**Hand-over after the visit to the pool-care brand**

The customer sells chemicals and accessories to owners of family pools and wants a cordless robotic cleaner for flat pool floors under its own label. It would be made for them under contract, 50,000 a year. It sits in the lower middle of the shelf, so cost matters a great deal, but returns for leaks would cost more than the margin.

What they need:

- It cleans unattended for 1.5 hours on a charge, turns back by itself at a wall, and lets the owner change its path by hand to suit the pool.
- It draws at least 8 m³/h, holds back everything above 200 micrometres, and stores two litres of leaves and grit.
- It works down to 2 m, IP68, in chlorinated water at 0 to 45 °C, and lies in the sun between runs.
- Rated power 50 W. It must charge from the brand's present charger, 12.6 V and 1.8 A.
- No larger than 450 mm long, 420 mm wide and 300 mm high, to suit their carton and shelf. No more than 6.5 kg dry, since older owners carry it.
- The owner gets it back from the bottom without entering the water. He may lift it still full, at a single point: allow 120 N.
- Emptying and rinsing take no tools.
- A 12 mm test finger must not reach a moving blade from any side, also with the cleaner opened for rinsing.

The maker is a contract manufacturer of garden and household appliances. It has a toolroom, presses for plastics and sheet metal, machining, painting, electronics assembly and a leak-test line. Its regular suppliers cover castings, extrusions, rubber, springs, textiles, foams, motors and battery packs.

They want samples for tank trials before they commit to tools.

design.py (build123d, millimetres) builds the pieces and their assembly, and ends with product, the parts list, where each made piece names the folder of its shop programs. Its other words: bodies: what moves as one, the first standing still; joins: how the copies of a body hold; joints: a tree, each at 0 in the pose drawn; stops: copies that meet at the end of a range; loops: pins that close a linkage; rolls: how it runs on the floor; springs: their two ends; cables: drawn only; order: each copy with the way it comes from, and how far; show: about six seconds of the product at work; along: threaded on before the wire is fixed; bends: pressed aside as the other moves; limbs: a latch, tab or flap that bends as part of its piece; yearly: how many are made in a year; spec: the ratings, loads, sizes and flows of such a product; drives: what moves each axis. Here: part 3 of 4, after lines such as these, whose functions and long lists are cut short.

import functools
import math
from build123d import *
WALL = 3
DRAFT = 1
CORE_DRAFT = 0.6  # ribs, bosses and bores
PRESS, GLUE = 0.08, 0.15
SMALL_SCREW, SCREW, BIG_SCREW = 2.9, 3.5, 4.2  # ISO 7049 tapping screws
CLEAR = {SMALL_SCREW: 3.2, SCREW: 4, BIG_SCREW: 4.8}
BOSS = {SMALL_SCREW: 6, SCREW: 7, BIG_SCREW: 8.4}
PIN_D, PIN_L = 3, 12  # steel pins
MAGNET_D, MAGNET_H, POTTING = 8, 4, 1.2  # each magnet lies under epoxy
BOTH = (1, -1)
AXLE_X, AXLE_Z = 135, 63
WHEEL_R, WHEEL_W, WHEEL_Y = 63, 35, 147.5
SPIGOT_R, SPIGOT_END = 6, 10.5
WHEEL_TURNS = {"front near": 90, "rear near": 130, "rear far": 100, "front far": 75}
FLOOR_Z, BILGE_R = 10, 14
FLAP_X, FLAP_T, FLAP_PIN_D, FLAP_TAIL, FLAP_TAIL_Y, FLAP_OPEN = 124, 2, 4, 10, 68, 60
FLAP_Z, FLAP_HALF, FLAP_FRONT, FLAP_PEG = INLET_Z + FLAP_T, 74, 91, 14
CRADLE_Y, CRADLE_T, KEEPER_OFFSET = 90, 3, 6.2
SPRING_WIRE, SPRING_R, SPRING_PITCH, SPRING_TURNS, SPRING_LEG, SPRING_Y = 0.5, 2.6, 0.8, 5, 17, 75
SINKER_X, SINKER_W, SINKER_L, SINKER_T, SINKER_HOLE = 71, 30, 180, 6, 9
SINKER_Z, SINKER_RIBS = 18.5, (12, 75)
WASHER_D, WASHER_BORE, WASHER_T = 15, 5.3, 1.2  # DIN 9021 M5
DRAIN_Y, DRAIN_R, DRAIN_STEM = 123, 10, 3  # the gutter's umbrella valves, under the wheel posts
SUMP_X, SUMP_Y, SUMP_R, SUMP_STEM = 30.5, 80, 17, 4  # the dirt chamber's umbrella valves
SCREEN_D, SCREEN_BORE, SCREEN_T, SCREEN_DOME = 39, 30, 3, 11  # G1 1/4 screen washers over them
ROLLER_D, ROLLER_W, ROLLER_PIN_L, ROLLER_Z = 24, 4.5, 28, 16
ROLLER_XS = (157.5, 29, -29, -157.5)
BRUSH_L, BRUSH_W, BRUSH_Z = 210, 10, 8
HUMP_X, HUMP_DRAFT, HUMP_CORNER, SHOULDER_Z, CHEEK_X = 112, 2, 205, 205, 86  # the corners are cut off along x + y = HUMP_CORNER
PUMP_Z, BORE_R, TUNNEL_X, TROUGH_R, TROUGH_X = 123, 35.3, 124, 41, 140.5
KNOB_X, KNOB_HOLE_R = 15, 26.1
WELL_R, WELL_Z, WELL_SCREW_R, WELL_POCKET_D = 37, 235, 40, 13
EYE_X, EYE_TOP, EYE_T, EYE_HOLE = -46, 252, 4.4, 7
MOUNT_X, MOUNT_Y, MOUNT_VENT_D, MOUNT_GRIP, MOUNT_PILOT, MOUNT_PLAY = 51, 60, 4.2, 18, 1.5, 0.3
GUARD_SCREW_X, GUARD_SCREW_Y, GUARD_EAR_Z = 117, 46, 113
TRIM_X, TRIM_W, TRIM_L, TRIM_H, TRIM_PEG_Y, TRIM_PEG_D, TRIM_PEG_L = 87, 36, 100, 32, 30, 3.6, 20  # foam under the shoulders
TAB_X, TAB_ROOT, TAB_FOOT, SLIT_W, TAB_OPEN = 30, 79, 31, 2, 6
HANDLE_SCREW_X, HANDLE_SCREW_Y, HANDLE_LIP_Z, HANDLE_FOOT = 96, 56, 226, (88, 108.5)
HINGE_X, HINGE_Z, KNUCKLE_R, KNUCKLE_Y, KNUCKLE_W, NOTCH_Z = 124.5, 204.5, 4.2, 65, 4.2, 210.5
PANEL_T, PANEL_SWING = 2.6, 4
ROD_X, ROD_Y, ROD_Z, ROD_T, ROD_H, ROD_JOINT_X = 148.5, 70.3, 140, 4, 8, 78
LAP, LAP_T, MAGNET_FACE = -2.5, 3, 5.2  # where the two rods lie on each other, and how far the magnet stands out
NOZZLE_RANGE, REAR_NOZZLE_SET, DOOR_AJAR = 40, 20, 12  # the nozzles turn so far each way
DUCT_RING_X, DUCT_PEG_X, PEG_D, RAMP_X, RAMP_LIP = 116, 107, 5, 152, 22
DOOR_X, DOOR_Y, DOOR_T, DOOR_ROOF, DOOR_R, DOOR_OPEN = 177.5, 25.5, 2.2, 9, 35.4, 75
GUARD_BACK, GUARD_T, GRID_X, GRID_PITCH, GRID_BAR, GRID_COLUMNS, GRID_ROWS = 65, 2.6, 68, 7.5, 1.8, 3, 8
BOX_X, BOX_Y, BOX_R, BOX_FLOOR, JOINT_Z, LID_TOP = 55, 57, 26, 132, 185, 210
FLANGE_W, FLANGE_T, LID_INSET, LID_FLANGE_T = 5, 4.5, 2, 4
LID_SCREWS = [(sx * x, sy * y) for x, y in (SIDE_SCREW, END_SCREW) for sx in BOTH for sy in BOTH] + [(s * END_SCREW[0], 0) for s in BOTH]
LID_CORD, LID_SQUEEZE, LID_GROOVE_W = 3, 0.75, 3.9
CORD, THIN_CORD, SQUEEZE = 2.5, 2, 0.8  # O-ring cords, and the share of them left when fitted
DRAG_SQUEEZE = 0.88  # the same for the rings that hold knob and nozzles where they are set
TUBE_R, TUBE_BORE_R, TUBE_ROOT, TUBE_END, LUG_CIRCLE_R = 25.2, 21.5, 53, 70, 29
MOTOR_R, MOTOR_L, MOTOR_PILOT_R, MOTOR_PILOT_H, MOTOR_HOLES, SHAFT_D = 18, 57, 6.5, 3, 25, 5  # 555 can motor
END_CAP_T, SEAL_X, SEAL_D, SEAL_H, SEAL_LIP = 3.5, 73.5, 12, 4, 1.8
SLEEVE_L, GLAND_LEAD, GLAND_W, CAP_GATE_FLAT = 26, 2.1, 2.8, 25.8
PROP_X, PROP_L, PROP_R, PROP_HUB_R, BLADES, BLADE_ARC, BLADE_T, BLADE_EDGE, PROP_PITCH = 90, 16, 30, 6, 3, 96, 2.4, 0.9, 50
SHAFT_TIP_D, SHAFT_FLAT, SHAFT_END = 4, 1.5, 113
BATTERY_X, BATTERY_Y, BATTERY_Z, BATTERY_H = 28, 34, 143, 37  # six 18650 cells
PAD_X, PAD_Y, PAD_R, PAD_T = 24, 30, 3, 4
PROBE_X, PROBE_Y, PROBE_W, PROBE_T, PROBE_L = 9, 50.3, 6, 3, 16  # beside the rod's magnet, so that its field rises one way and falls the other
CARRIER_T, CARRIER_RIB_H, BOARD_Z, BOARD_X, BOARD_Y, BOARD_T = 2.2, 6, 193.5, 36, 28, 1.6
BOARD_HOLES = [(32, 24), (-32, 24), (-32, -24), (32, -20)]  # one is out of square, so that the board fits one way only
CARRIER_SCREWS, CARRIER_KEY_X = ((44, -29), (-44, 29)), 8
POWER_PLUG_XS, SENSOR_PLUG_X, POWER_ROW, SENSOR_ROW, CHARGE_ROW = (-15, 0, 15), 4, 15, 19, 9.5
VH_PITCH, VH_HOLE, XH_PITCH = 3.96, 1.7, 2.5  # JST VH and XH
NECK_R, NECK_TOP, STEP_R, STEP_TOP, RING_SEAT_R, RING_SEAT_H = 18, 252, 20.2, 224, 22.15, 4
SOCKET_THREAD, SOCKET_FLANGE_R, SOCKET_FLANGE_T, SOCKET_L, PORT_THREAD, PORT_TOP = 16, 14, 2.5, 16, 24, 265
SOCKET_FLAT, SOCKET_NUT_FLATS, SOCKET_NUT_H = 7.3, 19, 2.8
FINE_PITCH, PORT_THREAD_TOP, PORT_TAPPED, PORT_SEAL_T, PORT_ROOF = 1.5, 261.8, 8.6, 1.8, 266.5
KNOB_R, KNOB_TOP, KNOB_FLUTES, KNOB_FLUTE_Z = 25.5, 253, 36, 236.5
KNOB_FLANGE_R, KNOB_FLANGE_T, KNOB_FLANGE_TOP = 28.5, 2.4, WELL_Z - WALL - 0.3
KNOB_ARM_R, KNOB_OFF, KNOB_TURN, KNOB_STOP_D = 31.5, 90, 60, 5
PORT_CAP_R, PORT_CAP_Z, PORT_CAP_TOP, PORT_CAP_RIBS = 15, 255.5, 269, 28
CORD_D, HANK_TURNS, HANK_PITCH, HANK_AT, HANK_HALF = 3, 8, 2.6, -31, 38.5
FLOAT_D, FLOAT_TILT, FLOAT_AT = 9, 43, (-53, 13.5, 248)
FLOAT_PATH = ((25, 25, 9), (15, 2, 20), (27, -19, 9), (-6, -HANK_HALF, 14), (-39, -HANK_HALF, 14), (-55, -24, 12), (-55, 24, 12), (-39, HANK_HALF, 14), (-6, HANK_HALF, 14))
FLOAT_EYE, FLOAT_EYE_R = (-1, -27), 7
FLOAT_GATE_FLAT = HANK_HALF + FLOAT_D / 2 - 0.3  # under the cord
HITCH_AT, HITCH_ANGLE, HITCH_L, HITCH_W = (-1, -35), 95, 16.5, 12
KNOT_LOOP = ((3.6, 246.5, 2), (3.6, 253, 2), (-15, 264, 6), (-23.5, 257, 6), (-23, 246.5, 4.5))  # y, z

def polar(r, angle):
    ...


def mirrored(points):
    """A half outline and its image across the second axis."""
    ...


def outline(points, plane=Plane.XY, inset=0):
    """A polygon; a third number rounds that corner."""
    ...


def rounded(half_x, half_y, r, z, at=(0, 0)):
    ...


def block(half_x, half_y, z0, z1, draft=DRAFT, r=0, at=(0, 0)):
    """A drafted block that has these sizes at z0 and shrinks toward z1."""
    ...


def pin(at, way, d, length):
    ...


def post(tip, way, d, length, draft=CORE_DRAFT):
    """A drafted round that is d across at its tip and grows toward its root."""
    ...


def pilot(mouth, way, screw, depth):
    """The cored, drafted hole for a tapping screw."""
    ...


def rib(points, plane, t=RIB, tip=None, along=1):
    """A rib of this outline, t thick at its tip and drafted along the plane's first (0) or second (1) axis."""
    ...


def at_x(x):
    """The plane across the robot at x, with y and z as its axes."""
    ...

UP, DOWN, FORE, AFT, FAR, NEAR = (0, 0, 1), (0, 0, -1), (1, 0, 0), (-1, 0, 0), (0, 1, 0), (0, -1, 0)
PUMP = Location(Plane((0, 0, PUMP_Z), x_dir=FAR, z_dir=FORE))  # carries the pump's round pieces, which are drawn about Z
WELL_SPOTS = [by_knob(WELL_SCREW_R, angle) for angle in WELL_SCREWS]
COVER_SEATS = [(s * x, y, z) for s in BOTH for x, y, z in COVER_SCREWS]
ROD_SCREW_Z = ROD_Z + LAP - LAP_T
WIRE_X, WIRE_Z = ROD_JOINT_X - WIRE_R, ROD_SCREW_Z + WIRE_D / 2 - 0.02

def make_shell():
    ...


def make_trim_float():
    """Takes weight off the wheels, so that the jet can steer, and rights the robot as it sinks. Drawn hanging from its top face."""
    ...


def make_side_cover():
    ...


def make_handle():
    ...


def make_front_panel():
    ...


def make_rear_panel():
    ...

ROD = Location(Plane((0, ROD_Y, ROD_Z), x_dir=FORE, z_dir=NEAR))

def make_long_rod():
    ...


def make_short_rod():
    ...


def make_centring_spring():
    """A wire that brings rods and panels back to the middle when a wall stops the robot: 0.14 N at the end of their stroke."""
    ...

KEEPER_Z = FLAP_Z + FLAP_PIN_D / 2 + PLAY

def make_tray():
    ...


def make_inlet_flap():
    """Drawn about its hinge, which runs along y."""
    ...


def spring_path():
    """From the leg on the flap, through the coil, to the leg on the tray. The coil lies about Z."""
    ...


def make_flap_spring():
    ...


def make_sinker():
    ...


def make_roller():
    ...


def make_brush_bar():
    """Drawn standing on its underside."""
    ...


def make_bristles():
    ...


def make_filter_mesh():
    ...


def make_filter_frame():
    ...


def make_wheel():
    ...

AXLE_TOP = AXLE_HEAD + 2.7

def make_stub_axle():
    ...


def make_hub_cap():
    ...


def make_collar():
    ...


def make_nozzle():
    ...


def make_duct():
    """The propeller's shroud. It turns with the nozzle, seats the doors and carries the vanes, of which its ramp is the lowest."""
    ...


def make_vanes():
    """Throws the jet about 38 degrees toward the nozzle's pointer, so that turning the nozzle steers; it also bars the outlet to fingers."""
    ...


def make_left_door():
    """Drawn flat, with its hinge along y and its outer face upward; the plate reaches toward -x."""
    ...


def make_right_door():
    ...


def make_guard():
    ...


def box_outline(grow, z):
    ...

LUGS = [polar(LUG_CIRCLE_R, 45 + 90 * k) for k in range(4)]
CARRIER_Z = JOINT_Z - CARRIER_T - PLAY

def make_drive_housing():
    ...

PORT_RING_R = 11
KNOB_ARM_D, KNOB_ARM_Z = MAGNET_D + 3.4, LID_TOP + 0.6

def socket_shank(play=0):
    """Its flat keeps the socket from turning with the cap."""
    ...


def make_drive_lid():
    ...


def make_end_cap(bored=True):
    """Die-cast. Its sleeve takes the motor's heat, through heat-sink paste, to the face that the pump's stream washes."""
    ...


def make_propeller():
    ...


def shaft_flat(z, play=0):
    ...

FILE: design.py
def make_board_carrier():
    with BuildPart() as part:
        with BuildSketch(Plane.XY.offset(CARRIER_Z)):
            RectangleRounded(2 * (BOX_X - WALL - 0.5), 2 * (BOX_Y - WALL - 0.5), BOX_R - WALL - 0.5)
            with Locations((0, -BOX_Y)):
                RectangleRounded(28, 42, 3, mode=Mode.SUBTRACT)
            with Locations((SENSOR_PLUG_X, BOX_Y)):
                RectangleRounded(16, 38, 3, mode=Mode.SUBTRACT)  # too narrow for the housing's key
            with Locations(CARRIER_SCREWS):
                Circle(CLEAR[SMALL_SCREW] / 2, mode=Mode.SUBTRACT)
        extrude(amount=CARRIER_T)
        add([post((x, y, BOARD_Z), DOWN, BOSS[SMALL_SCREW] - 0.4, BOARD_Z - JOINT_Z + 1) for x, y in BOARD_HOLES])
        # ribs against the push of the battery's pad
        x, y = BOARD_HOLES[0]
        add([block(BOX_X - 6.5, 0.8, JOINT_Z - 1, JOINT_Z + CARRIER_RIB_H, CORE_DRAFT, 0, (0, k * y)) for k in (-1, 0, 1)])
        add([block(0.8, BOX_Y - 7, JOINT_Z - 1, JOINT_Z + CARRIER_RIB_H, CORE_DRAFT, 0, (s * x, 0)) for s in BOTH])
        add([pilot((x, y, BOARD_Z), DOWN, SMALL_SCREW, BOARD_Z - CARRIER_Z) for x, y in BOARD_HOLES], mode=Mode.SUBTRACT)
    return part.part


def make_battery_pad():
    with BuildPart() as part:
        extrude(rounded(PAD_X, PAD_Y, PAD_R, 0), amount=PAD_T)
    return part.part


def make_control_board():
    with BuildPart() as part:
        with BuildSketch():
            RectangleRounded(2 * BOARD_X, 2 * BOARD_Y, 3)
            with Locations(BOARD_HOLES):
                Circle(CLEAR[SMALL_SCREW] / 2, mode=Mode.SUBTRACT)
            with Locations([(x + s * VH_PITCH / 2, -POWER_ROW) for x in POWER_PLUG_XS for s in BOTH]):
                Circle(VH_HOLE / 2, mode=Mode.SUBTRACT)
        extrude(amount=BOARD_T)
    return part.part


# ---------------------------------------------------------------- knob, port cap, float

def make_knob():
    foot, bore, under = LID_TOP + 0.1, STEP_R + CORD * DRAG_SQUEEZE, KNOB_FLANGE_TOP - KNOB_FLANGE_T
    with BuildPart() as part:
        revolve(outline([(bore + 0.05, foot + 1.8), (bore + 0.7, foot), (KNOB_R - 0.6, foot), (KNOB_R - 0.3, under), (KNOB_FLANGE_R, under), (KNOB_FLANGE_R, KNOB_FLANGE_TOP), (KNOB_R + 0.1, KNOB_FLANGE_TOP), (KNOB_R - 0.2, KNOB_TOP, 1.8),
                         (NECK_R + 0.3, KNOB_TOP, 0.5), (NECK_R + 0.3, KNOB_TOP - 2.6), (bore - 0.45, KNOB_TOP - 2.6)], Plane.XZ), Axis.Z)
        with PolarLocations(KNOB_R + 0.3, KNOB_FLUTES):
            add(post((0, 0, KNOB_FLUTE_Z), UP, 2.7, KNOB_TOP - KNOB_FLUTE_Z + 1, DRAFT), mode=Mode.SUBTRACT)
        # ribs that ride on the lid's neck above the friction ring, and the arm with the magnet
        low = LID_TOP + RING_SEAT_H + CORD + 0.8
        with PolarLocations(0, 6):
            add(rib([(STEP_R + 0.3, low), (bore + 1, low), (bore + 1, KNOB_TOP - 2), (STEP_R - 0.2, KNOB_TOP - 2)], Plane.XZ, 1.6, low))
        x, y = polar(KNOB_ARM_R, KNOB_OFF)
        add([post((x, y, KNOB_ARM_Z), UP, KNOB_ARM_D, KNOB_FLANGE_TOP - KNOB_ARM_Z), block(2.2, 2, under + 1, KNOB_ARM_Z, CORE_DRAFT, 0, (0, KNOB_R + 0.2))])
        add([post((x, y, KNOB_ARM_Z + POTTING + MAGNET_H), DOWN, MAGNET_D + GLUE, POTTING + MAGNET_H), post((x, y, under), DOWN, MAGNET_D - 1.5, under - KNOB_ARM_Z)], mode=Mode.SUBTRACT)
    return part.part


def make_port_cap():
    roof, tapped, core = PORT_ROOF, PORT_CAP_Z + PORT_TAPPED, (PORT_THREAD - FINE_PITCH) / 2  # tapped after moulding
    with BuildPart() as part:
        revolve(outline([(PORT_THREAD / 2, PORT_CAP_Z), (PORT_CAP_R - 0.5, PORT_CAP_Z), (PORT_CAP_R - 0.8, PORT_CAP_TOP, 2), (1.6, PORT_CAP_TOP), (1.5, PORT_CAP_TOP + 3, 0.8), (0, PORT_CAP_TOP + 3), (0, roof), (core, roof), (core, tapped), (PORT_THREAD / 2, tapped)], Plane.XZ), Axis.Z)
        with PolarLocations(PORT_CAP_R - 0.7, PORT_CAP_RIBS):
            add(post((0, 0, PORT_CAP_TOP - 2.5), DOWN, 1.4, PORT_CAP_TOP - 2.5 - PORT_CAP_Z, DRAFT))
    return part.part


def make_float():
    with BuildPart() as part:
        path = outline(FLOAT_PATH).wire()
        with BuildSketch(Plane(path @ 0, x_dir=UP, z_dir=path % 0)):
            Circle(FLOAT_D / 2)
        sweep(path=path)
        with Locations(FLOAT_EYE):
            Torus(FLOAT_EYE_R, FLOAT_D / 2 - 1.2)
        add(block(50, 1, -FLOAT_D, FLOAT_D, 0, 0, (HANK_AT, FLOAT_GATE_FLAT + 1)), mode=Mode.SUBTRACT)
    return part.part


def make_cord_hank():
    """The recovery cord, wound across the float; one of its two layers is drawn."""
    r = FLOAT_D / 2 + CORD_D / 2 - 0.1
    with BuildPart() as part:
        for way in BOTH:
            with BuildSketch(Plane((0, way * HANK_HALF, way * r), x_dir=FORE, z_dir=(0, -way, 0))) as strands:
                with Locations([(HANK_AT + k * HANK_PITCH, 0) for k in range(HANK_TURNS)]):
                    Circle(CORD_D / 2)
            extrude(amount=2 * HANK_HALF)
            revolve(strands.sketch, Axis((0, way * HANK_HALF, 0), AFT), 180)
        # its end is hitched through the float's eye
        with BuildSketch(Plane((*HITCH_AT, 0), x_dir=(*polar(1, HITCH_ANGLE), 0), z_dir=(*polar(1, HITCH_ANGLE - 90), 0)), mode=Mode.PRIVATE) as hitch:
            SlotOverall(HITCH_L, HITCH_W)
        path = hitch.sketch.wire()
        with BuildSketch(Plane(path @ 0, z_dir=path % 0)):
            Circle(CORD_D / 2)
        sweep(path=path)
        last = HANK_AT + (HANK_TURNS - 1) * HANK_PITCH
        add(pin((last, HITCH_AT[1], -r), FORE, CORD_D - 0.4, HITCH_AT[0] - last))
    return part.part


def make_cord_knot():
    """The cord's end, knotted round the float and through the deck's eye."""
    with BuildPart() as part:
        path = outline(KNOT_LOOP, at_x(EYE_X)).wire()
        with BuildSketch(Plane(path @ 0, x_dir=FORE, z_dir=path % 0)):
            Circle(CORD_D / 2)
        sweep(path=path)
        with Locations([Pos(EYE_X, y, z) * Rot(90, 0, 20 * s) for y, z, s in ((-8, 244.6, 1), (-10.6, 244.4, -1))]):
            Torus(CORD_D - 0.4, CORD_D / 2)
    return part.part


# ---------------------------------------------------------------- bought parts

def tapping_screw(d, length):
    """ISO 7049 pan head with a cross recess."""
    head, high = 0.945 * d, 0.83 * d
    with BuildPart() as part:
        revolve(outline([(0, -length), (0.1 * d, -length), (d / 2, 0.8 * d - length), (d / 2, 0), (head, 0), (head, 0.55 * high), (0.65 * head, high), (0, high)], Plane.XZ), Axis.Z)
        add([block(0.5 * head, 0.1 * d, high, 0.45 * high, 0).rotate(Axis.Z, a) for a in (0, 90)], mode=Mode.SUBTRACT)
    return part.part


def make_motor_screw():
    with BuildPart() as part:
        revolve(outline([(0, -8), (1.15, -8), (1.5, -7.6), (1.5, 0), (2.8, 0), (2.8, 1.1), (1.6, 2.4), (0, 2.4)], Plane.XZ), Axis.Z)
    return part.part


def ring(bore, outside, high):
    with BuildPart() as part:
        with BuildSketch():
            Circle(outside / 2)
            Circle(bore / 2, mode=Mode.SUBTRACT)
        extrude(amount=high)
    return part.part


def o_ring(bore, cord):
    with BuildPart() as part:
        Torus((bore + cord) / 2, cord / 2)
    return part.part


def dowel(d, length, edge):
    with BuildPart() as part:
        Cylinder(d / 2, length, align=(Align.CENTER, Align.CENTER, Align.MIN))
        chamfer(part.edges().filter_by(GeomType.CIRCLE), edge)
    return part.part


def nut(d, flats, high, collar=0):
    with BuildPart() as part:
        with BuildSketch():
            RegularPolygon(flats / 2, 6, major_radius=False)
        extrude(amount=high)
        if collar:
            add(pin((0, 0, high), UP, flats - 0.5, collar))
        add(pin((0, 0, 0), UP, d, high + collar), mode=Mode.SUBTRACT)
    return part.part


def umbrella_valve(r, stem):
    """Suction holds it shut, and the water in the tray opens it when the robot is lifted out."""
    s = stem / 2
    with BuildPart() as part:
        revolve(outline([(0, -1.8), (s + 1.5, -1.6), (r, -0.4), (r, 0), (s, 0), (s, WALL), (s + 0.6, WALL), (s + 0.6, WALL + 0.8), (s - 0.6, WALL + 3), (0, WALL + 3)], Plane.XZ), Axis.Z)
    return part.part


def make_drain_screen():
    """A rubber washer with a dome of gauze, which keeps the dirt in the tray and off the valve."""
    r = SCREEN_BORE / 2
    with BuildPart() as part:
        with BuildSketch(Plane.XZ):
            with BuildLine():
                Polyline((r + 0.3, SCREEN_T), (SCREEN_D / 2, SCREEN_T), (SCREEN_D / 2, 0), (r, 0), (r, SCREEN_T))
                TangentArc((0, SCREEN_DOME - 0.3), (r, SCREEN_T), tangent=(1, 0))
                TangentArc((0, SCREEN_DOME), (r + 0.3, SCREEN_T), tangent=(1, 0))
                Line((0, SCREEN_DOME - 0.3), (0, SCREEN_DOME))
            make_face()
        revolve(axis=Axis.Z)
    return part.part


def make_wall_sensor():
    with BuildPart() as part:
        extrude(rounded(PROBE_W / 2, PROBE_T / 2, 0.5, 0), amount=PROBE_L)
    return part.part


def make_lid_seal():
    with BuildPart() as part:
        path = box_outline(0.5, 0).wire()
        with BuildSketch(Plane(path @ 0, x_dir=UP, z_dir=path % 0)):
            Circle(LID_CORD / 2)
        sweep(path=path)
    return part.part


MOTOR_BACK, MOTOR_TAG_Y, MOTOR_TAG_L = TUBE_END - MOTOR_L, 13, 4


def make_motor_can():
    with BuildPart() as part:
        revolve(outline([(0, MOTOR_BACK - 3), (5, MOTOR_BACK - 3), (5, MOTOR_BACK), (MOTOR_R, MOTOR_BACK), (MOTOR_R, TUBE_END, 1), (MOTOR_PILOT_R, TUBE_END), (MOTOR_PILOT_R, TUBE_END + MOTOR_PILOT_H - 0.3),
                         (SHAFT_D / 2 + 0.03, TUBE_END + MOTOR_PILOT_H - 0.3), (SHAFT_D / 2 + 0.03, TUBE_END - 8), (11.8, TUBE_END - 8), (11.8, MOTOR_BACK + 12), (SHAFT_D / 2 + 0.03, MOTOR_BACK + 12), (SHAFT_D / 2 + 0.03, MOTOR_BACK), (0, MOTOR_BACK)], Plane.XZ), Axis.Z)
        add([block(2, 0.4, MOTOR_BACK, MOTOR_BACK - MOTOR_TAG_L, 0, 0, (s * MOTOR_TAG_Y, 0)) for s in BOTH])
        add([pin((s * MOTOR_HOLES / 2, 0, TUBE_END), DOWN, 3, 6) for s in BOTH], mode=Mode.SUBTRACT)
    return part.part


def make_motor_rotor():
    with BuildPart() as part:
        add([pin((0, 0, MOTOR_BACK + 0.5), UP, SHAFT_D, PROP_X - MOTOR_BACK - 0.5), pin((0, 0, MOTOR_BACK + 12.2), UP, 23, MOTOR_L - 20.4)])
        extrude(shaft_flat(PROP_X), amount=SHAFT_END - PROP_X)
    return part.part


def make_battery():
    with BuildPart() as part:
        extrude(outline(mirrored([(BATTERY_X, 0, 6), (BATTERY_X, BATTERY_H, 6)]), Plane.XZ), amount=BATTERY_Y, both=True)
    return part.part


def make_socket():
    flange = NECK_TOP + SOCKET_FLANGE_T
    with BuildPart() as part:
        revolve(outline([(0, NECK_TOP), (SOCKET_FLANGE_R, NECK_TOP), (SOCKET_FLANGE_R, flange), (PORT_THREAD / 2, flange),
                         (PORT_THREAD / 2, PORT_THREAD_TOP), (10.8, PORT_THREAD_TOP), (10.8, PORT_TOP), (6, PORT_TOP), (6, flange), (0, flange)], Plane.XZ), Axis.Z)
        add([socket_shank(), *(pin((s * 2.5, 0, flange), UP, 1.6, 7) for s in BOTH), *(pin((s * 2.5, 0, NECK_TOP - SOCKET_L), DOWN, 1.6, 4) for s in BOTH), block(1, 1, flange, PORT_TOP - 1, 0, 0, (0, 5.5))])
    return part.part


def header(ways, pitch, high, deep):
    """A shrouded side-entry header; its mouth faces -y and its pins stand at y = 0."""
    half = (ways + 1) * pitch / 2 - 0.5
    with BuildPart() as part:
        add(block(half, deep / 2, 0, high, 0, 0, (0, 1.5 - deep / 2)))
        add([block(half - 0.8, deep / 2, 0.8, high - 0.8, 0, 0, (0, -2 - deep / 2)), block(1, deep / 2, high - 1, high, 0, 0, (0, -2 - deep / 2))], mode=Mode.SUBTRACT)
    return part.part


def plug(ways, pitch, high, deep):
    half = (ways + 1) * pitch / 2 - 1.3
    with BuildPart() as part:
        add([block(half + 0.02, deep / 2, 0.8, high - 0.8, 0, 0, (0, -2 - deep / 2)), block(0.9, deep / 2, high - 1, high, 0, 0, (0, -2 - deep / 2))])
    return part.part


# ---------------------------------------------------------------- assembly

END = (Rot(0, 0, 0), Rot(0, 0, 180))  # front and rear
WHEELS = {name: Location(Plane((sx * AXLE_X, sy * WHEEL_Y, AXLE_Z), x_dir=(-sy, 0, 0), z_dir=(0, sy, 0))) for name, (sx, sy) in zip(WHEEL_TURNS, ((1, -1), (-1, -1), (-1, 1), (1, 1)))}
NOZZLES = (END[0] * PUMP, END[1] * PUMP * Rot(0, 0, -REAR_NOZZLE_SET))

DOORS = [Pos(s * DOOR_Y, 0, DOOR_X) * Rot(0, s * DOOR_ROOF, 0) for s in BOTH]
FLAP = Pos(FLAP_X, 0, FLAP_Z)
SPRING = Location(Plane((FLAP_X, SPRING_Y, FLAP_Z), x_dir=FORE, z_dir=FAR))
FLOAT = Pos(FLOAT_AT) * Rot(0, -FLOAT_TILT, 0)
NECK = Pos(KNOB_X, 0, 0)
BOARD_TOP = BOARD_Z + BOARD_T
POWER_PLUGS = [Pos(x, -POWER_ROW, BOARD_TOP) for x in POWER_PLUG_XS]
SENSOR_PLUG = Pos(SENSOR_PLUG_X, SENSOR_ROW, BOARD_TOP) * Rot(0, 0, 180)
CHARGE_PLUG = Pos(KNOB_X, CHARGE_ROW - 3.5, BOARD_TOP + 1.5) * Rot(-90, 0, 0)
VH, XH2, XH3 = (2, VH_PITCH, 8.5, 13), (2, XH_PITCH, 6, 7), (3, XH_PITCH, 6, 10.5)
QUARTERS = [(sx, sy) for sx in BOTH for sy in BOTH]


def facing(at, way):
    """A place whose z axis points this way: a screw's head lies on that side."""
    return Location(Plane(at, z_dir=way))


if __name__ == "__main__":
    cover, handle, collar, guard, nozzle, duct = make_side_cover(), make_handle(), make_collar(), make_guard(), make_nozzle(), make_duct()
    left_door, right_door, flap, spring, sinker, roller = make_left_door(), make_right_door(), make_inlet_flap(), make_flap_spring(), make_sinker(), make_roller()
    wheel, axle, hub_cap, end_cap, propeller, can, rotor = make_wheel(), make_stub_axle(), make_hub_cap(), make_end_cap(), make_propeller(), make_motor_can(), make_motor_rotor()
    screw, big_screw, short_screw, small_screw = tapping_screw(SCREW, 13), tapping_screw(BIG_SCREW, 16), tapping_screw(BIG_SCREW, 13), tapping_screw(SMALL_SCREW, 9.5)
    washer, hinge_pin, magnet, shaft_seal = ring(WASHER_BORE, WASHER_D, WASHER_T), dowel(PIN_D, PIN_L, 0.3), dowel(MAGNET_D, MAGNET_H, 0.2), ring(SHAFT_D, SEAL_D, SEAL_H)
    motor_screw, prop_nut, cap_ring, duct_ring = make_motor_screw(), nut(4, 7, 3.2, 1.8), o_ring(42.5, THIN_CORD), o_ring(66, CORD)
    power_header, power_plug, roller_pin, drain_valve = header(*VH), plug(*VH), dowel(PIN_D, ROLLER_PIN_L, 0.3), umbrella_valve(DRAIN_R, DRAIN_STEM)
    sump_valve, screen, vanes, trim_float, potting = umbrella_valve(SUMP_R, SUMP_STEM), make_drain_screen(), make_vanes(), make_trim_float(), dowel(MAGNET_D + GLUE, POTTING, 0.05)
    assembly = Compound(children=[
        Location() * make_tray(),  # Tray-1
        *[end * FLAP * flap for end in END],  # Inlet flap
        *[end * SPRING * spring for end in END],  # Flap spring
        *[Pos(sx * (FLAP_X + KEEPER_OFFSET), sy * CRADLE_Y, KEEPER_Z) * washer for sx, sy in QUARTERS],  # Washer
        *[Pos(sx * (FLAP_X + KEEPER_OFFSET), sy * CRADLE_Y, KEEPER_Z + WASHER_T) * short_screw for sx, sy in QUARTERS],  # Tray screw
        *[end * Pos(SINKER_X, 0, SINKER_Z) * sinker for end in END],  # Sinker
        *[end * Pos(SINKER_X, 0, SINKER_Z + SINKER_T) * washer for end in END],  # Washer
        *[end * Pos(SINKER_X, 0, SINKER_Z + SINKER_T + WASHER_T) * short_screw for end in END],  # Tray screw
        *[facing((x, 0, ROLLER_Z), FAR) * roller for x in ROLLER_XS],  # Roller
        *[facing((x, -ROLLER_PIN_L / 2, ROLLER_Z), FAR) * roller_pin for x in ROLLER_XS],  # Roller pin
        *[Pos(sx * AXLE_X, sy * DRAIN_Y, FLOOR_Z) * drain_valve for sx, sy in QUARTERS],  # Drain valve
        *[Pos(sx * SUMP_X, sy * SUMP_Y, FLOOR_Z) * sump_valve for sx, sy in QUARTERS],  # Sump valve
        *[Pos(sx * SUMP_X, sy * SUMP_Y, FLOOR_Z + WALL) * screen for sx, sy in QUARTERS],  # Sump screen
        Pos(0, 0, BRUSH_Z) * make_brush_bar(),  # Brush bar-1
        Pos(0, 0, BRUSH_Z) * make_bristles(),  # Bristle strip-1
        *[place * Rot(0, 0, WHEEL_TURNS[name]) * wheel for name, place in WHEELS.items()],  # Wheel
        *[place * axle for place in WHEELS.values()],  # Stub axle
        *[place * Pos(0, 0, SPIGOT_END + WALL) * big_screw for place in WHEELS.values()],  # Axle screw
        *[place * Pos(0, 0, AXLE_TOP) * hub_cap for place in WHEELS.values()],  # Hub cap
        Location() * make_filter_frame(),  # Filter frame-1
        Location() * make_filter_mesh(),  # Filter mesh-1
        Location() * make_shell(),  # Shell-1
        *[end * cover for end in END],  # Side cover
        *[end * facing((x, y, z - WALL), DOWN) * screw for end in END for x, y, z in COVER_SEATS],  # Cover screw
        *[end * Pos(TRIM_X, 0, SHOULDER_Z - WALL) * trim_float for end in END],  # Trim float
        *[end * handle for end in END],  # Handle
        *[facing((sx * HANDLE_SCREW_X, sy * HANDLE_SCREW_Y, SHOULDER_Z - WALL), DOWN) * screw for sx, sy in QUARTERS],  # Handle screw
        Location() * make_front_panel(),  # Front panel-1
        Location() * make_rear_panel(),  # Rear panel-1
        *[facing((sx * HINGE_X, sy * (KNUCKLE_Y + KNUCKLE_W), HINGE_Z), (0, -sy, 0)) * hinge_pin for sx, sy in QUARTERS],  # Hinge pin
        *[facing((sx * ROD_X, ROD_Y - PIN_L / 2, ROD_Z), FAR) * hinge_pin for sx in BOTH],  # Rod pin
        ROD * make_short_rod(),  # Short rod-1
        ROD * make_long_rod(),  # Long rod-1
        Pos(ROD_JOINT_X, ROD_Y, WIRE_Z) * make_centring_spring(),  # Centring spring-1
        facing((ROD_JOINT_X, ROD_Y, ROD_SCREW_Z), DOWN) * screw,  # Rod screw-1
        ROD * Pos(0, 0, MAGNET_FACE - POTTING - MAGNET_H) * magnet,  # Magnet-1
        ROD * Pos(0, 0, MAGNET_FACE - POTTING) * potting,  # Potting-1
        *[end * collar for end in END],  # Nozzle collar
        *[place * nozzle for place in NOZZLES],  # Nozzle
        *[place * duct for place in NOZZLES],  # Duct
        *[place * vanes for place in NOZZLES],  # Vane insert
        *[place * Pos(0, 0, DUCT_RING_X) * duct_ring for place in NOZZLES],  # Nozzle friction ring
        *[place * DOORS[0] * left_door for place in NOZZLES],  # Left door
        *[place * DOORS[1] * Rot(0, -ajar, 0) * right_door for place, ajar in zip(NOZZLES, (DOOR_AJAR, 0))],  # Right door
        *[end * guard for end in END],  # Propeller guard
        *[facing((sx * GUARD_SCREW_X, sy * GUARD_SCREW_Y, GUARD_EAR_Z - GUARD_T), DOWN) * screw for sx, sy in QUARTERS],  # Guard screw
        Location() * make_drive_housing(),  # Drive housing-1
        *[facing((sx * MOUNT_X, sy * MOUNT_Y, JOINT_Z - FLANGE_T), DOWN) * big_screw for sx, sy in QUARTERS],  # Mount screw
        *[Pos(x, y, WELL_Z) * screw for x, y in WELL_SPOTS],  # Deck screw
        *[end * PUMP * end_cap for end in END],  # End cap
        *[end * PUMP * Pos(0, 0, TUBE_END - GLAND_LEAD - GLAND_W / 2) * cap_ring for end in END],  # End cap seal
        *[end * PUMP * Pos(x, y, TUBE_END + END_CAP_T) * screw for end in END for x, y in LUGS],  # End cap screw
        *[end * PUMP * Pos(0, 0, SEAL_X + k * SEAL_H) * shaft_seal for end in END for k in range(2)],  # Shaft seal
        *[end * PUMP * can for end in END],  # Motor can
        *[end * PUMP * rotor for end in END],  # Motor rotor
        *[end * PUMP * Pos(s * MOTOR_HOLES / 2, 0, TUBE_END + END_CAP_T) * motor_screw for end in END for s in BOTH],  # Motor screw
        *[end * PUMP * propeller for end in END],  # Propeller
        *[end * PUMP * Pos(0, 0, PROP_X + PROP_L) * prop_nut for end in END],  # Propeller nut
        Pos(0, 0, BATTERY_Z) * make_battery(),  # Battery pack-1
        Pos(0, 0, BATTERY_Z + BATTERY_H) * make_battery_pad(),  # Battery pad-1
        Pos(PROBE_X, PROBE_Y, BOX_FLOOR + WALL) * make_wall_sensor(),  # Wall sensor-1
        Location() * make_board_carrier(),  # Board carrier-1
        *[Pos(x, y, CARRIER_Z + CARRIER_T) * small_screw for x, y in CARRIER_SCREWS],  # Carrier screw
        Pos(0, 0, BOARD_Z) * make_control_board(),  # Control board-1
        *[Pos(x, y, BOARD_TOP) * small_screw for x, y in BOARD_HOLES],  # Board screw
        *[place * power_header for place in POWER_PLUGS],  # Power header
        *[place * power_plug for place in POWER_PLUGS],  # Power plug
        SENSOR_PLUG * header(*XH3),  # Sensor header-1
        SENSOR_PLUG * plug(*XH3),  # Sensor plug-1
        CHARGE_PLUG * header(*XH2),  # Charge header-1
        CHARGE_PLUG * plug(*XH2),  # Charge plug-1
        Pos(0, 0, JOINT_Z - LID_CORD * LID_SQUEEZE / 2) * make_lid_seal(),  # Lid seal-1
        Location() * make_drive_lid(),  # Drive lid-1
        *[Pos(x, y, JOINT_Z + LID_FLANGE_T) * screw for x, y in LID_SCREWS],  # Lid screw
        NECK * make_socket(),  # Charging socket-1
        NECK * Pos(0, 0, NECK_TOP - THIN_CORD * SQUEEZE / 2) * o_ring(2 * PORT_RING_R - THIN_CORD, THIN_CORD),  # Socket seal-1
        NECK * Pos(0, 0, NECK_TOP - 1.2 * WALL - SOCKET_NUT_H) * nut(SOCKET_THREAD, SOCKET_NUT_FLATS, SOCKET_NUT_H),  # Socket nut-1
        NECK * Pos(0, 0, LID_TOP + RING_SEAT_H + CORD / 2 + 0.1) * o_ring(40, CORD),  # Knob friction ring-1
        NECK * make_knob(),  # Switch knob-1
        NECK * Pos(*polar(KNOB_ARM_R, KNOB_OFF), KNOB_ARM_Z + POTTING) * magnet,  # Magnet-2
        NECK * Pos(*polar(KNOB_ARM_R, KNOB_OFF), KNOB_ARM_Z) * potting,  # Potting-2
        NECK * make_port_cap(),  # Port cap-1
        NECK * Pos(0, 0, PORT_TOP) * ring(14, PORT_THREAD - FINE_PITCH + 0.5, PORT_SEAL_T),  # Port seal-1
        FLOAT * make_float(),  # Float handle-1
        FLOAT * make_cord_hank(),  # Cord hank-1
        Location() * make_cord_knot(),  # Cord knot-1
    ])


def made(folder, material, finish, **more):
    return {"folder": folder, "material": material, "finish": finish, **more}


def bought(name, finish=None, material=None, **more):
    return {"bought": name, **({"finish": finish} if finish else {}), **({"material": material} if material else {}), **more}


def thread(male, d, pitch, a, b):
    return {"male": male, "d": d, "pitch": pitch, "from": list(a), "to": list(b)}


GREY, GLOSS, BLUE, WHITE, PALE, BLACK = "#3f4246 plastic", "#484b50 plastic", "#14a9dc plastic", "#ececf4 plastic", "#d5dccb plastic", "#1c1c1e plastic"
STAINLESS = dict(finish="stainless steel", material="stainless steel 316")
RUBBER = dict(finish="black rubber", material="rubber EPDM")
MOTOR = "brushed DC motor 555, 12 V 50 W, 3200 rpm, 0.08 N m, suppression capacitors, ball bearings, stainless shaft with a flat and an M4 end"
PIECES = {
    "Tray": made("tray", "ASA", GREY),
    "Inlet flap": made("inlet_flap", "PP", BLACK),
    "Flap spring": made("flap_spring", "stainless spring steel 301", "stainless steel", flexible=True),
    "Sinker": made("sinker", "stainless steel 316", "stainless steel"),
    "Roller": made("roller", "acetal (POM)", "#e4e4e6 plastic"),
    "Brush bar": made("brush_bar", "PP", WHITE),
    "Wheel": made("wheel", "PP", BLACK),
    "Stub axle": made("stub_axle", "acetal (POM)", BLACK),
    "Hub cap": made("hub_cap", "PP", BLUE),
    "Filter frame": made("filter_frame", "PP", WHITE),
    "Filter mesh": made("filter_mesh", "fabric", "#d4d5d8 fabric"),  # polyester monofilament, 180 micrometres
    "Shell": made("shell", "ASA", GREY),
    "Side cover": made("side_cover", "ASA", WHITE),
    "Handle": made("handle", "ASA", GLOSS),
    "Front panel": made("front_panel", "ASA", GLOSS),
    "Rear panel": made("rear_panel", "ASA", GLOSS),
    "Short rod": made("short_rod", "ASA", GREY),
    "Long rod": made("long_rod", "ASA", GREY),
    "Centring spring": made("centring_spring", "stainless spring steel 301", "stainless steel", flexible=True),
    "Trim float": made("trim_float", "foam", "white foam"),  # closed-cell expanded PP
    "Nozzle collar": made("nozzle_collar", "ASA", BLUE),
    "Nozzle": made("nozzle", "ASA", "#33363d plastic"),
    "Duct": made("duct", "ASA", "#d9cba4 plastic"),
    "Vane insert": made("vane_insert", "ASA", "#d9cba4 plastic"),
    "Left door": made("left_door", "ASA", "#cfcfcd plastic"),
    "Right door": made("right_door", "ASA", "#cfcfcd plastic"),
    "Propeller guard": made("propeller_guard", "PC", "clear"),
    "Drive housing": made("drive_housing", "PC-ABS V0", PALE),
    "Drive lid": made("drive_lid", "PC", "#b9bcc2 plastic"),  # translucent, so that the status lamps shine through the hole in the deck's well
    "End cap": made("end_cap", "aluminium A380", "black paint"),  # chromated and epoxy coated
    "Propeller": made("propeller", "PP-GF30", "#d8c88a plastic"),
    "Board carrier": made("board_carrier", "ABS V0", "#8c9094 plastic"),
    "Battery pad": made("battery_pad", "foam", "black foam"),  # self-adhesive
    "Control board": made("control_board", "FR4", "green"),
    "Switch knob": made("switch_knob", "ASA", BLUE),
    "Port cap": made("port_cap", "PC", "clear", threads=[thread(False, PORT_THREAD, FINE_PITCH, (0, 0, PORT_CAP_Z), (0, 0, PORT_CAP_Z + PORT_TAPPED))]),
    "Float handle": made("float_handle", "foam", BLUE),  # rigid foamed PP with a closed skin
    **{name: bought(f"TAPPING {SCREW}x13", **STAINLESS) for name in ("Cover screw", "Handle screw", "Rod screw", "Guard screw", "End cap screw", "Lid screw", "Deck screw")},
    **{name: bought(f"TAPPING {BIG_SCREW}x16", **STAINLESS) for name in ("Axle screw", "Mount screw")},
    "Tray screw": bought(f"TAPPING {BIG_SCREW}x13", **STAINLESS),
    **{name: bought(f"TAPPING {SMALL_SCREW}x9.5", **STAINLESS) for name in ("Board screw", "Carrier screw")},
    "Motor screw": bought("self-sealing pan head screw M3 x 8 A4, captive ring under the head", **STAINLESS, threads=[thread(True, 3, 0.5, (0, 0, 0), (0, 0, -8))]),  # with a nylon locking patch; drawn without the ring
    "Propeller nut": bought("ISO10511 M4", **STAINLESS),
    "Socket nut": bought(f"lock nut DIN 46319 M16 x 1.5, {SOCKET_NUT_FLATS} across flats", **STAINLESS, threads=[thread(False, SOCKET_THREAD, FINE_PITCH, (0, 0, 0), (0, 0, SOCKET_NUT_H))]),
    "Washer": bought("wide washer DIN 9021 M5, A4", **STAINLESS),
    **{name: bought(f"knurled pin {PIN_D} x {PIN_L} A4, straight knurl 3.2 x 2.5 at one end", **STAINLESS) for name in ("Hinge pin", "Rod pin")},  # drawn without the knurl
    "Roller pin": bought(f"ISO2338 {PIN_D}x{ROLLER_PIN_L}", **STAINLESS),
    "Magnet": bought(f"MAGNET {MAGNET_D}x{MAGNET_H}", "black paint"),  # N42, epoxy coated
    "Potting": bought("two-part epoxy potting compound", BLACK, grams=0.1),
    "Nozzle friction ring": bought(f"ORING 66x{CORD}", **RUBBER),  # this and the next: 50 Shore A, with silicone grease
    "Knob friction ring": bought(f"ORING 40x{CORD}", **RUBBER),
    "End cap seal": bought(f"ORING 42.5x{THIN_CORD}", **RUBBER),
    "Socket seal": bought(f"ORING 20x{THIN_CORD}", **RUBBER),
    "Lid seal": bought(f"O-ring 126 x {LID_CORD} EPDM, 50 Shore A, laid in its groove", **RUBBER),
    "Port seal": bought("flat seal 23 x 14 x 1.8 silicone", "white rubber", "silicone"),
    "Shaft seal": bought("radial shaft lip seal 5 x 12 x 4 NBR, stainless spring, greased", "black rubber", "rubber NBR"),  # its ribbed rubber case is 0.3 over size; drawn plain
    **{name: bought(f"umbrella valve {2 * r} mm, silicone, without preload", "black rubber", "silicone") for name, r in (("Drain valve", DRAIN_R), ("Sump valve", SUMP_R))},
    "Sump screen": bought(f"screen washer G1 1/4, EPDM rim {SCREEN_D} x {SCREEN_BORE} x {SCREEN_T}, dome of 180 micrometre stainless gauze", "#9a9da0 rubber", "rubber EPDM", grams=3),
    "Motor can": bought(MOTOR, "zinc steel", "steel", grams=165, threads=[thread(False, 3, 0.5, (s * MOTOR_HOLES / 2, 0, TUBE_END), (s * MOTOR_HOLES / 2, 0, TUBE_END - 6)) for s in BOTH]),
    "Motor rotor": bought(MOTOR, **STAINLESS, grams=90, threads=[thread(True, SHAFT_TIP_D, 0.7, (0, 0, PROP_X + PROP_L - 1.5), (0, 0, SHAFT_END))]),
    "Battery pack": bought("lithium-ion battery pack 3S2P 18650, 11.1 V 5 Ah, with protection board and thermistor: charges from 0 to 45 C only, discharges to 60 C", "#1f5fd0 plastic", grams=300),
    "Wall sensor": bought("potted linear Hall sensor 6 x 3 x 16, 5 V, 100 mV/mT through its flat, three leads", BLACK, grams=2),
    "Charging socket": bought("IP68 keyed 2-pole panel socket M16, 12.6 V 3 A", "#c9c9cf plastic", "PC", grams=12,
                              threads=[thread(True, SOCKET_THREAD, FINE_PITCH, (0, 0, NECK_TOP), (0, 0, NECK_TOP - SOCKET_L)), thread(True, PORT_THREAD, FINE_PITCH, (0, 0, NECK_TOP + SOCKET_FLANGE_T), (0, 0, PORT_THREAD_TOP))]),
    "Power header": bought("JST VH 2-pin side-entry header, 10 A", WHITE, "PA6", grams=1),
    "Power plug": bought("JST VH 2-pin keyed plug, 10 A", WHITE, "PA6", grams=1),
    "Sensor header": bought("JST XH 3-pin side-entry header", WHITE, "PA6", grams=0.5),
    "Sensor plug": bought("JST XH 3-pin keyed plug", WHITE, "PA6", grams=0.5),
    "Charge header": bought("JST XH 2-pin top-entry header, 3 A", WHITE, "PA6", grams=0.5),
    "Charge plug": bought("JST XH 2-pin keyed plug, 3 A", WHITE, "PA6", grams=0.5),
    "Bristle strip": bought("nylon strip brush 205 mm", "#2a2a2c plastic", "PA6", grams=5),  # its back has barbed flanks; drawn plain
    "Cord hank": bought("braided nylon cord 3 mm, 3 m", "white fabric", "nylon cord", grams=15),
    "Cord knot": bought("braided nylon cord 3 mm, knotted end", "white fabric", "nylon cord", grams=1),  # the end of the same cord
}


def copies(name, *numbers):
    return [f"{name}-{n}" for n in numbers]


def upto(name, count):
    return copies(name, *range(1, count + 1))


def put(names, way=None, travel=30, **more):
    return {"put": [names] if isinstance(names, str) else names, **({"from": list(way), "travel": travel} if way else {}), **more}


def group(name, *steps):
    return {"group": name, "steps": list(steps)}


def hinge(name, on, at, axis, **more):
    return {"name": name, "type": "hinge", "on": on, "moves": name, "at": list(at), "axis": list(axis), **more}


def placed(place, point=(0, 0, 0)):
    return [round(v, 3) for v in (place * Pos(point)).position]


def aimed(place, way=UP):
    return [round(v, 4) for v in (place * Pos(way)).position - place.position]


ENDS = (("front", 1, 1, FORE), ("rear", 2, -1, AFT))  # name, number of the copies, sign of x, outward
PANEL_OUT = PANEL_SWING - 0.2  # as far as the other panel's stop lets a panel swing out
BODIES = {
    "tray": ["Tray-1"],
    "top": ["Shell-1", *upto("Side cover", 2), *upto("Cover screw", 8), *upto("Trim float", 2), *upto("Handle", 2), *upto("Handle screw", 4), *upto("Hinge pin", 4), *upto("Nozzle collar", 2), *upto("Propeller guard", 2),
            *upto("Guard screw", 4), "Drive housing-1", *upto("Mount screw", 4), *upto("End cap", 2), *upto("End cap seal", 2), *upto("End cap screw", 8), *upto("Shaft seal", 4), *upto("Motor can", 2),
            *upto("Deck screw", 3), *upto("Motor screw", 4), "Battery pack-1", "Battery pad-1", "Wall sensor-1", "Board carrier-1", *upto("Carrier screw", 2), "Control board-1", *upto("Board screw", 4), *upto("Power header", 3),
            *upto("Power plug", 3), "Sensor header-1", "Sensor plug-1", "Charge header-1", "Charge plug-1", "Lid seal-1", "Drive lid-1", *upto("Lid screw", len(LID_SCREWS)), "Charging socket-1", "Socket seal-1",
            "Socket nut-1", "Knob friction ring-1", "Float handle-1", "Cord hank-1", "Cord knot-1"],  # the float swings and floats on its cord; as stowed it goes with the top
    **{f"{name} wheel": [f"Wheel-{k}"] for k, name in enumerate(WHEELS, 1)},
    **{f"roller {k}": [f"Roller-{k}"] for k in range(1, 5)},
    "tie rod": ["Short rod-1", "Long rod-1", "Centring spring-1", "Rod screw-1", "Magnet-1", "Potting-1"],
    "knob": ["Switch knob-1", "Magnet-2", "Potting-2"],
    "port cap": ["Port cap-1", "Port seal-1"],
}
JOINTS = [
    *(hinge(f"{name} wheel", "tray", placed(place), FAR) for name, place in WHEELS.items()),
    *(hinge(f"roller {k}", "tray", (x, 0, ROLLER_Z), FAR) for k, x in enumerate(ROLLER_XS, 1)),
    {"name": "lift", "type": "slide", "on": "tray", "moves": "top", "at": [0, 0, AXLE_Z], "axis": list(UP), "range": [0, 120], "comes_out": True, "holds_by": "hand", "after": {"far latch": TAB_OPEN, "near latch": TAB_OPEN}},
    hinge("knob", "top", (KNOB_X, 0, KNOB_TOP), UP, range=[0, KNOB_TURN], holds_by=["Knob friction ring-1", "Switch knob-1"]),
    {"name": "port cap", "type": "screw", "on": "top", "moves": "port cap", "at": [KNOB_X, 0, PORT_TOP], "axis": list(UP), "pitch": FINE_PITCH, "range": [0, 2400], "comes_out": True},
]
STOPS = [
    {"joint": "lift", "at": 0, "between": ["Shell-1", "Tray-1"]},
    *({"joint": "knob", "at": at, "between": ["Switch knob-1", "Drive lid-1"]} for at in (0, KNOB_TURN)),
    {"joint": "front panel", "at": -PANEL_SWING, "between": ["Front panel-1", "Shell-1"]},
    {"joint": "front panel", "at": PANEL_OUT, "between": ["Rear panel-1", "Shell-1"]},
]
JOINS = [
    ["Brush bar-1", "Tray-1", "snap"], ["Bristle strip-1", "Brush bar-1", "press"], ["Filter frame-1", "Filter mesh-1", "overmould"], ["Filter frame-1", "Tray-1", "rests"],  # the shell's ribs hold the filter down
    *([f"Hub cap-{k}", f"Stub axle-{k}", "snap"] for k in range(1, 5)),
    *([f"{name}-{k}", "Tray-1", how] for name, how in (("Drain valve", "snap"), ("Sump valve", "snap"), ("Sump screen", "press")) for k in range(1, 5)),
    *([f"Hinge pin-{k}", f"Handle-{(k + 1) // 2}", "press"] for k in range(1, 5)),
    *([f"Shaft seal-{k}", f"End cap-{(k + 1) // 2}", "press"] for k in range(1, 5)),
    *([f"{name}-{k}", seat, "glue"] for name in ("Magnet", "Potting") for k, seat in ((1, "Long rod-1"), (2, "Switch knob-1"))), ["Wall sensor-1", "Drive housing-1", "glue"], ["Port seal-1", "Port cap-1", "press"],
    *([f"{kind} header-{k}", "Control board-1", "solder"] for kind, k in (("Power", 1), ("Power", 2), ("Power", 3), ("Sensor", 1), ("Charge", 1))),
    *([f"{kind} plug-{k}", f"{kind} header-{k}", "press"] for kind, k in (("Power", 1), ("Power", 2), ("Power", 3), ("Sensor", 1), ("Charge", 1))),  # they latch
    ["Cord hank-1", "Float handle-1", "tie"], ["Cord knot-1", "Float handle-1", "tie"], ["Cord knot-1", "Shell-1", "tie"], ["Battery pad-1", "Board carrier-1", "glue"],
    *([f"Roller pin-{k}", "Tray-1", "snap"] for k in range(1, 5)),
]
SPRINGS, DRIVES, SUB_STEPS = [], [], {}
for name, k, s, out in ENDS:
    side, panel, nozzle_at, set_to = (0, s, 0), f"{name.title()} panel-1", NOZZLES[k - 1], REAR_NOZZLE_SET * (k - 1)
    doors = ("left", DOORS[0], 1, 0), ("right", DOORS[1], -1, DOOR_AJAR if s > 0 else 0)  # hand, place, sense, and how far it stands open
    BODIES |= {f"{name} flap": [f"Inlet flap-{k}"], f"{name} panel": [panel, f"Rod pin-{k}"], f"{name} propeller": [f"Motor rotor-{k}", f"Propeller-{k}", f"Propeller nut-{k}"],
               f"{name} nozzle": [f"Nozzle-{k}", f"Duct-{k}", f"Vane insert-{k}", f"Nozzle friction ring-{k}"], f"{name} left door": [f"Left door-{k}"], f"{name} right door": [f"Right door-{k}"]}
    JOINTS += [hinge(f"{name} flap", "tray", (s * FLAP_X, 0, FLAP_Z), side, range=[0, FLAP_OPEN], holds_by="load"),
               hinge(f"{name} propeller", "top", (s * PROP_X, 0, PUMP_Z), (-s, 0, 0)),  # turning forward drives the water outward
               hinge(f"{name} nozzle", "top", (s * DUCT_RING_X, 0, PUMP_Z), (-s, 0, 0), range=[-NOZZLE_RANGE - set_to, NOZZLE_RANGE - set_to], holds_by=[f"Nozzle friction ring-{k}", f"Propeller guard-{k}"]),
               *(hinge(f"{name} {hand} door", f"{name} nozzle", placed(nozzle_at * door), aimed(nozzle_at, (0, t, 0)), range=[-ajar, DOOR_OPEN - ajar], holds_by="load") for hand, door, t, ajar in doors),
               hinge(f"{name} panel", "top", (s * HINGE_X, 0, HINGE_Z), (0, -s, 0), holds_by="load", **({"range": [-PANEL_SWING, PANEL_OUT]} if s > 0 else {}))]
    STOPS += [*({"joint": f"{name} flap", "at": at, "between": [f"Inlet flap-{k}", "Tray-1"]} for at in (0, FLAP_OPEN)),
              *({"joint": f"{name} nozzle", "at": at - set_to, "between": [f"Duct-{k}", f"Propeller guard-{k}"]} for at in (-NOZZLE_RANGE, NOZZLE_RANGE)),
              *({"joint": f"{name} {hand} door", "at": at - ajar, "between": [f"{hand.title()} door-{k}", f"{other}-{k}"]} for hand, _, _, ajar in doors for at, other in ((0, "Duct"), (DOOR_OPEN, "Nozzle")))]
    JOINS += [[f"Nozzle collar-{k}", "Shell-1", "snap"], [f"Nozzle-{k}", f"Duct-{k}", "glue"], [f"Vane insert-{k}", f"Duct-{k}", "snap"], [f"Trim float-{k}", "Shell-1", "press"], [f"Rod pin-{k}", panel, "press"]]
    SPRINGS.append({"copy": f"Flap spring-{k}", "from": ["tray", placed(END[k - 1] * SPRING, spring_path() @ 1)], "to": [f"{name} flap", placed(END[k - 1] * SPRING, spring_path() @ 0)]})
    DRIVES.append({"joint": f"{name} propeller", "by": [f"Motor can-{k}", f"Motor rotor-{k}"], "rated": 0.08, "peak": 0.2, "speed": 3200 * 6})
    SUB_STEPS[name] = {
        "flap": [group(f"{name} flap", put(f"Inlet flap-{k}"), put(f"Flap spring-{k}", side, 20)), put(f"@{name} flap", UP, 60)],
        "motor": [group(f"{name} motor", put(f"End cap-{k}"), put(f"Shaft seal-{2 * k}", (-s, 0, 0), 45), put(f"Shaft seal-{2 * k - 1}", (-s, 0, 0), 40), put([f"Motor can-{k}", f"Motor rotor-{k}"], (-s, 0, 0), 75),
                        put(copies("Motor screw", 2 * k - 1, 2 * k), out), put(f"End cap seal-{k}", (-s, 0, 0), 70)),
                  put(f"@{name} motor", out, 70), put(copies("End cap screw", *range(4 * k - 3, 4 * k + 1)), out), put(f"Propeller-{k}", out), put(f"Propeller nut-{k}", out, 15)],
        "panel": [group(f"{name} panel", put(panel), put(f"{'Short' if s > 0 else 'Long'} rod-1", (-s, 0, 0), 20), put(f"Rod pin-{k}", FAR, 20), *([] if s > 0 else [put("Magnet-1", NEAR, 10), put("Potting-1", in_place="poured")]),
                        put(f"Handle-{k}", UP, 30), put(f"Hinge pin-{2 * k - 1}", FAR, 20), put(f"Hinge pin-{2 * k}", NEAR, 20)),
                  put(f"@{name} panel", out, 130 if s > 0 else 290), put(copies("Handle screw", 2 * k - 1, 2 * k), DOWN)],
        "nozzle": [group(f"{name} nozzle", put(f"Nozzle-{k}"), put([f"Left door-{k}", f"Right door-{k}"], (-s, 0, 0), 50), put(f"Duct-{k}", (-s, 0, 0), 50), put(f"Vane insert-{k}", (-s, 0, 0), 100),
                         put(f"Nozzle friction ring-{k}", (-s, 0, 0), 25)),
                   put(f"@{name} nozzle", out, 100), put(f"Propeller guard-{k}", DOWN, 70), put(copies("Guard screw", 2 * k - 1, 2 * k), DOWN)],
    }
JOINTS.append(hinge("tie rod", "front panel", (ROD_X, ROD_Y, ROD_Z), FAR))


def at_both_ends(what):
    return SUB_STEPS["front"][what] + SUB_STEPS["rear"][what]


ORDER = [
    put("Tray-1"), *(step for k in range(1, 5) for step in (group(f"roller {k}", put(f"Roller-{k}"), put(f"Roller pin-{k}", FAR, 20)), put(f"@roller {k}", DOWN))),
    group("brush", put("Brush bar-1"), put("Bristle strip-1", DOWN, 10)), put("@brush", DOWN, 20), put([*upto("Drain valve", 4), *upto("Sump valve", 4)], DOWN, 12), put(upto("Sump screen", 4), UP, 60),
    put(upto("Sinker", 2), UP, 60), *at_both_ends("flap"), put(upto("Washer", 6), UP, 50), put(upto("Tray screw", 6), UP, 55),
    *(put(copies(piece, *numbers), way, 50) for numbers, way in (((1, 2), NEAR), ((3, 4), FAR)) for piece in ("Wheel", "Stub axle", "Axle screw", "Hub cap")),
    group("filter", put("Filter mesh-1"), put("Filter frame-1", UP, 15)), put("@filter", UP, 40),
    group("top", put("Shell-1"), put(upto("Nozzle collar", 2), UP, 120), put(upto("Side cover", 2), UP, 230), put(upto("Cover screw", 8), DOWN, 20), put(upto("Trim float", 2), DOWN, 150),
          group("drive", put("Drive housing-1"), *at_both_ends("motor"), put("Wall sensor-1", UP, 60), put("Battery pack-1", UP, 50), group("carrier", put("Board carrier-1"), put("Battery pad-1", DOWN, 10)), put("@carrier", UP, 10),
                put(upto("Carrier screw", 2), UP, 15), group("board", put("Control board-1"), put([*upto("Power header", 3), "Sensor header-1", "Charge header-1"], UP, 10)), put("@board", UP, 10), put(upto("Board screw", 4), UP, 15),
                put(upto("Power plug", 3), NEAR, 10), put("Sensor plug-1", FAR, 10), put("Charge plug-1", UP, 10), put("Lid seal-1", UP, 25),
                group("lid", put("Drive lid-1"), put("Socket seal-1", UP, 10), put("Charging socket-1", UP, 25), put("Socket nut-1", DOWN, 70)), put("@lid", UP, 30), put(upto("Lid screw", len(LID_SCREWS)), UP, 30),
                put("Knob friction ring-1", UP, 60), group("knob", put("Switch knob-1"), put("Magnet-2", DOWN, 10), put("Potting-2", in_place="poured")), put("@knob", UP, 60)),
          put("@drive", DOWN, 240), put(upto("Mount screw", 4), DOWN, 25), put(upto("Deck screw", 3), UP, 25), *at_both_ends("panel"), put("Centring spring-1", DOWN, 20), put("Rod screw-1", DOWN, 20), *at_both_ends("nozzle"),
          group("port cap", put("Port cap-1"), put("Port seal-1", DOWN, 15)), put("@port cap", UP, 15)),
    put("@top", UP, 120),
    group("float", put("Float handle-1"), put("Cord hank-1", in_place="wound")), put("@float", path=[[22, 0, 20.5], [0, 0, 50]]), put("Cord knot-1", in_place="tied"),
]

# Rails: 11.1 V (12.6 V full, 7.5 A fuse) from the battery pack through the middle VH plug; 5 V, 20 mA from the board's regulator; 12.6 V, 1.8 A from the charger through socket, XH plug and diode.
# Front and rear motor (run in turn, pulsed to 34 W: 2900 rpm, 10 cubic metres an hour, a jet of 4.7 N): MOSFETs Q1 and Q2 with flyback diodes, through the outer VH plugs; a shunt senses stall and dry running.
# The motors' heat leaves through the aluminium end caps into the pump's stream. The pack's protection board reads its own thermistor, and opens its charge switch outside 0 to 45 C.
# Wall sensor: 5 V, ground and signal through the 3-pin XH plug. The water's drag holds the panels off centre; at a wall the spring brings them back, and the controller changes motors.
# The knob's magnet works Hall switch U3 on the board, which wakes and stops the controller. There is no brake, encoder or stop button.
RISER_Y, UNDER_Z = -BATTERY_Y - 10, BOX_FLOOR + WALL + 3.5
POWER_IN = (-POWER_ROW - 2 - VH[3], BOARD_TOP + VH[2] / 2)
CABLES = []
for plug_x, s in zip(POWER_PLUG_XS, (-1, 0, 1)):
    for colour, t in (("red", -1), ("black", 1)):
        x = plug_x + t * VH_PITCH / 2
        last = [(x, POWER_IN[0] - 3, POWER_IN[1]), (x, *POWER_IN)]
        if s:
            tag, lane = s * (MOTOR_BACK - MOTOR_TAG_L / 2), s * (10 + s * t * 1.3)
            y = -s * t * MOTOR_TAG_Y
            points = [(tag, y, PUMP_Z + 0.4), (lane, y - 1, UNDER_Z - 8), (lane, y - 9, UNDER_Z), (lane, RISER_Y + 8, UNDER_Z), (lane, RISER_Y, UNDER_Z + 8), (lane, RISER_Y, JOINT_Z + 1)]
            ways = [UP, UP, NEAR, NEAR, UP, UP, FAR, FAR]
        else:
            points, ways = [(x, -BATTERY_Y, BATTERY_Z + 22), (x, RISER_Y, BATTERY_Z + 32), (x, RISER_Y, JOINT_Z + 1)], [NEAR, UP, UP, FAR, FAR]
        CABLES.append({"d": 1.8, "finish": f"{colour} plastic", "through": [["top", list(p), list(w)] for p, w in zip(points + last, ways)]})
for colour, t in (("red", 1), ("yellow", 0), ("black", -1)):
    x, y, z = SENSOR_PLUG_X + t * XH_PITCH, SENSOR_ROW + 2 + XH3[3], BOARD_TOP + XH3[2] / 2
    CABLES.append({"d": 1, "finish": f"{colour} plastic", "through": [["top", [PROBE_X + 1.3 * t, PROBE_Y, BOX_FLOOR + WALL + PROBE_L], list(UP)], ["top", [x, PROBE_Y - 6, JOINT_Z + 1], list(UP)], ["top", [x, y + 2, z], list(NEAR)], ["top", [x, y, z], list(NEAR)]]})
for colour, t, start, quarters, foot in (("red", -1, 225, 6, LID_TOP + 5), ("black", 1, 45, 8, LID_TOP + 2.5)):  # coiled in the neck, so that the lid lifts off far enough to reach the plug
    head = NECK_TOP - SOCKET_L - 11
    coil = [["top", [KNOB_X + polar(10, a)[0], polar(10, a)[1], head + (foot - head) * k / quarters], [*polar(1, a + 90), -0.1]] for k in range(quarters + 1) for a in [start + 90 * k]]
    CABLES.append({"d": 1.4, "finish": f"{colour} plastic", "through": [["top", [KNOB_X + 2.5 * t, 0, NECK_TOP - SOCKET_L - 4], list(DOWN)], *coil,
                                                                        ["top", [KNOB_X + t * XH_PITCH / 2, CHARGE_ROW - 0.5, BOARD_TOP + 3.5 + XH2[3]], list(DOWN)]]})
TETHER_END = WELL_SPOTS[1]
CABLES += [
    # the cap's tether, held by the well's rear screw; its eye swivels on the cap's nub, and both ends are listed on the top
    {"d": 1.6, "finish": "white plastic", "through": [["top", [KNOB_X - 1.6, -1, PORT_CAP_TOP + 1.4], [-0.82, -0.57, 0]], ["top", [KNOB_X - 17, -9, PORT_CAP_TOP], [-0.85, -0.2, -0.5]], ["top", [TETHER_END[0] + 2, -3.6, WELL_Z + 0.8], list(DOWN)]]},
]
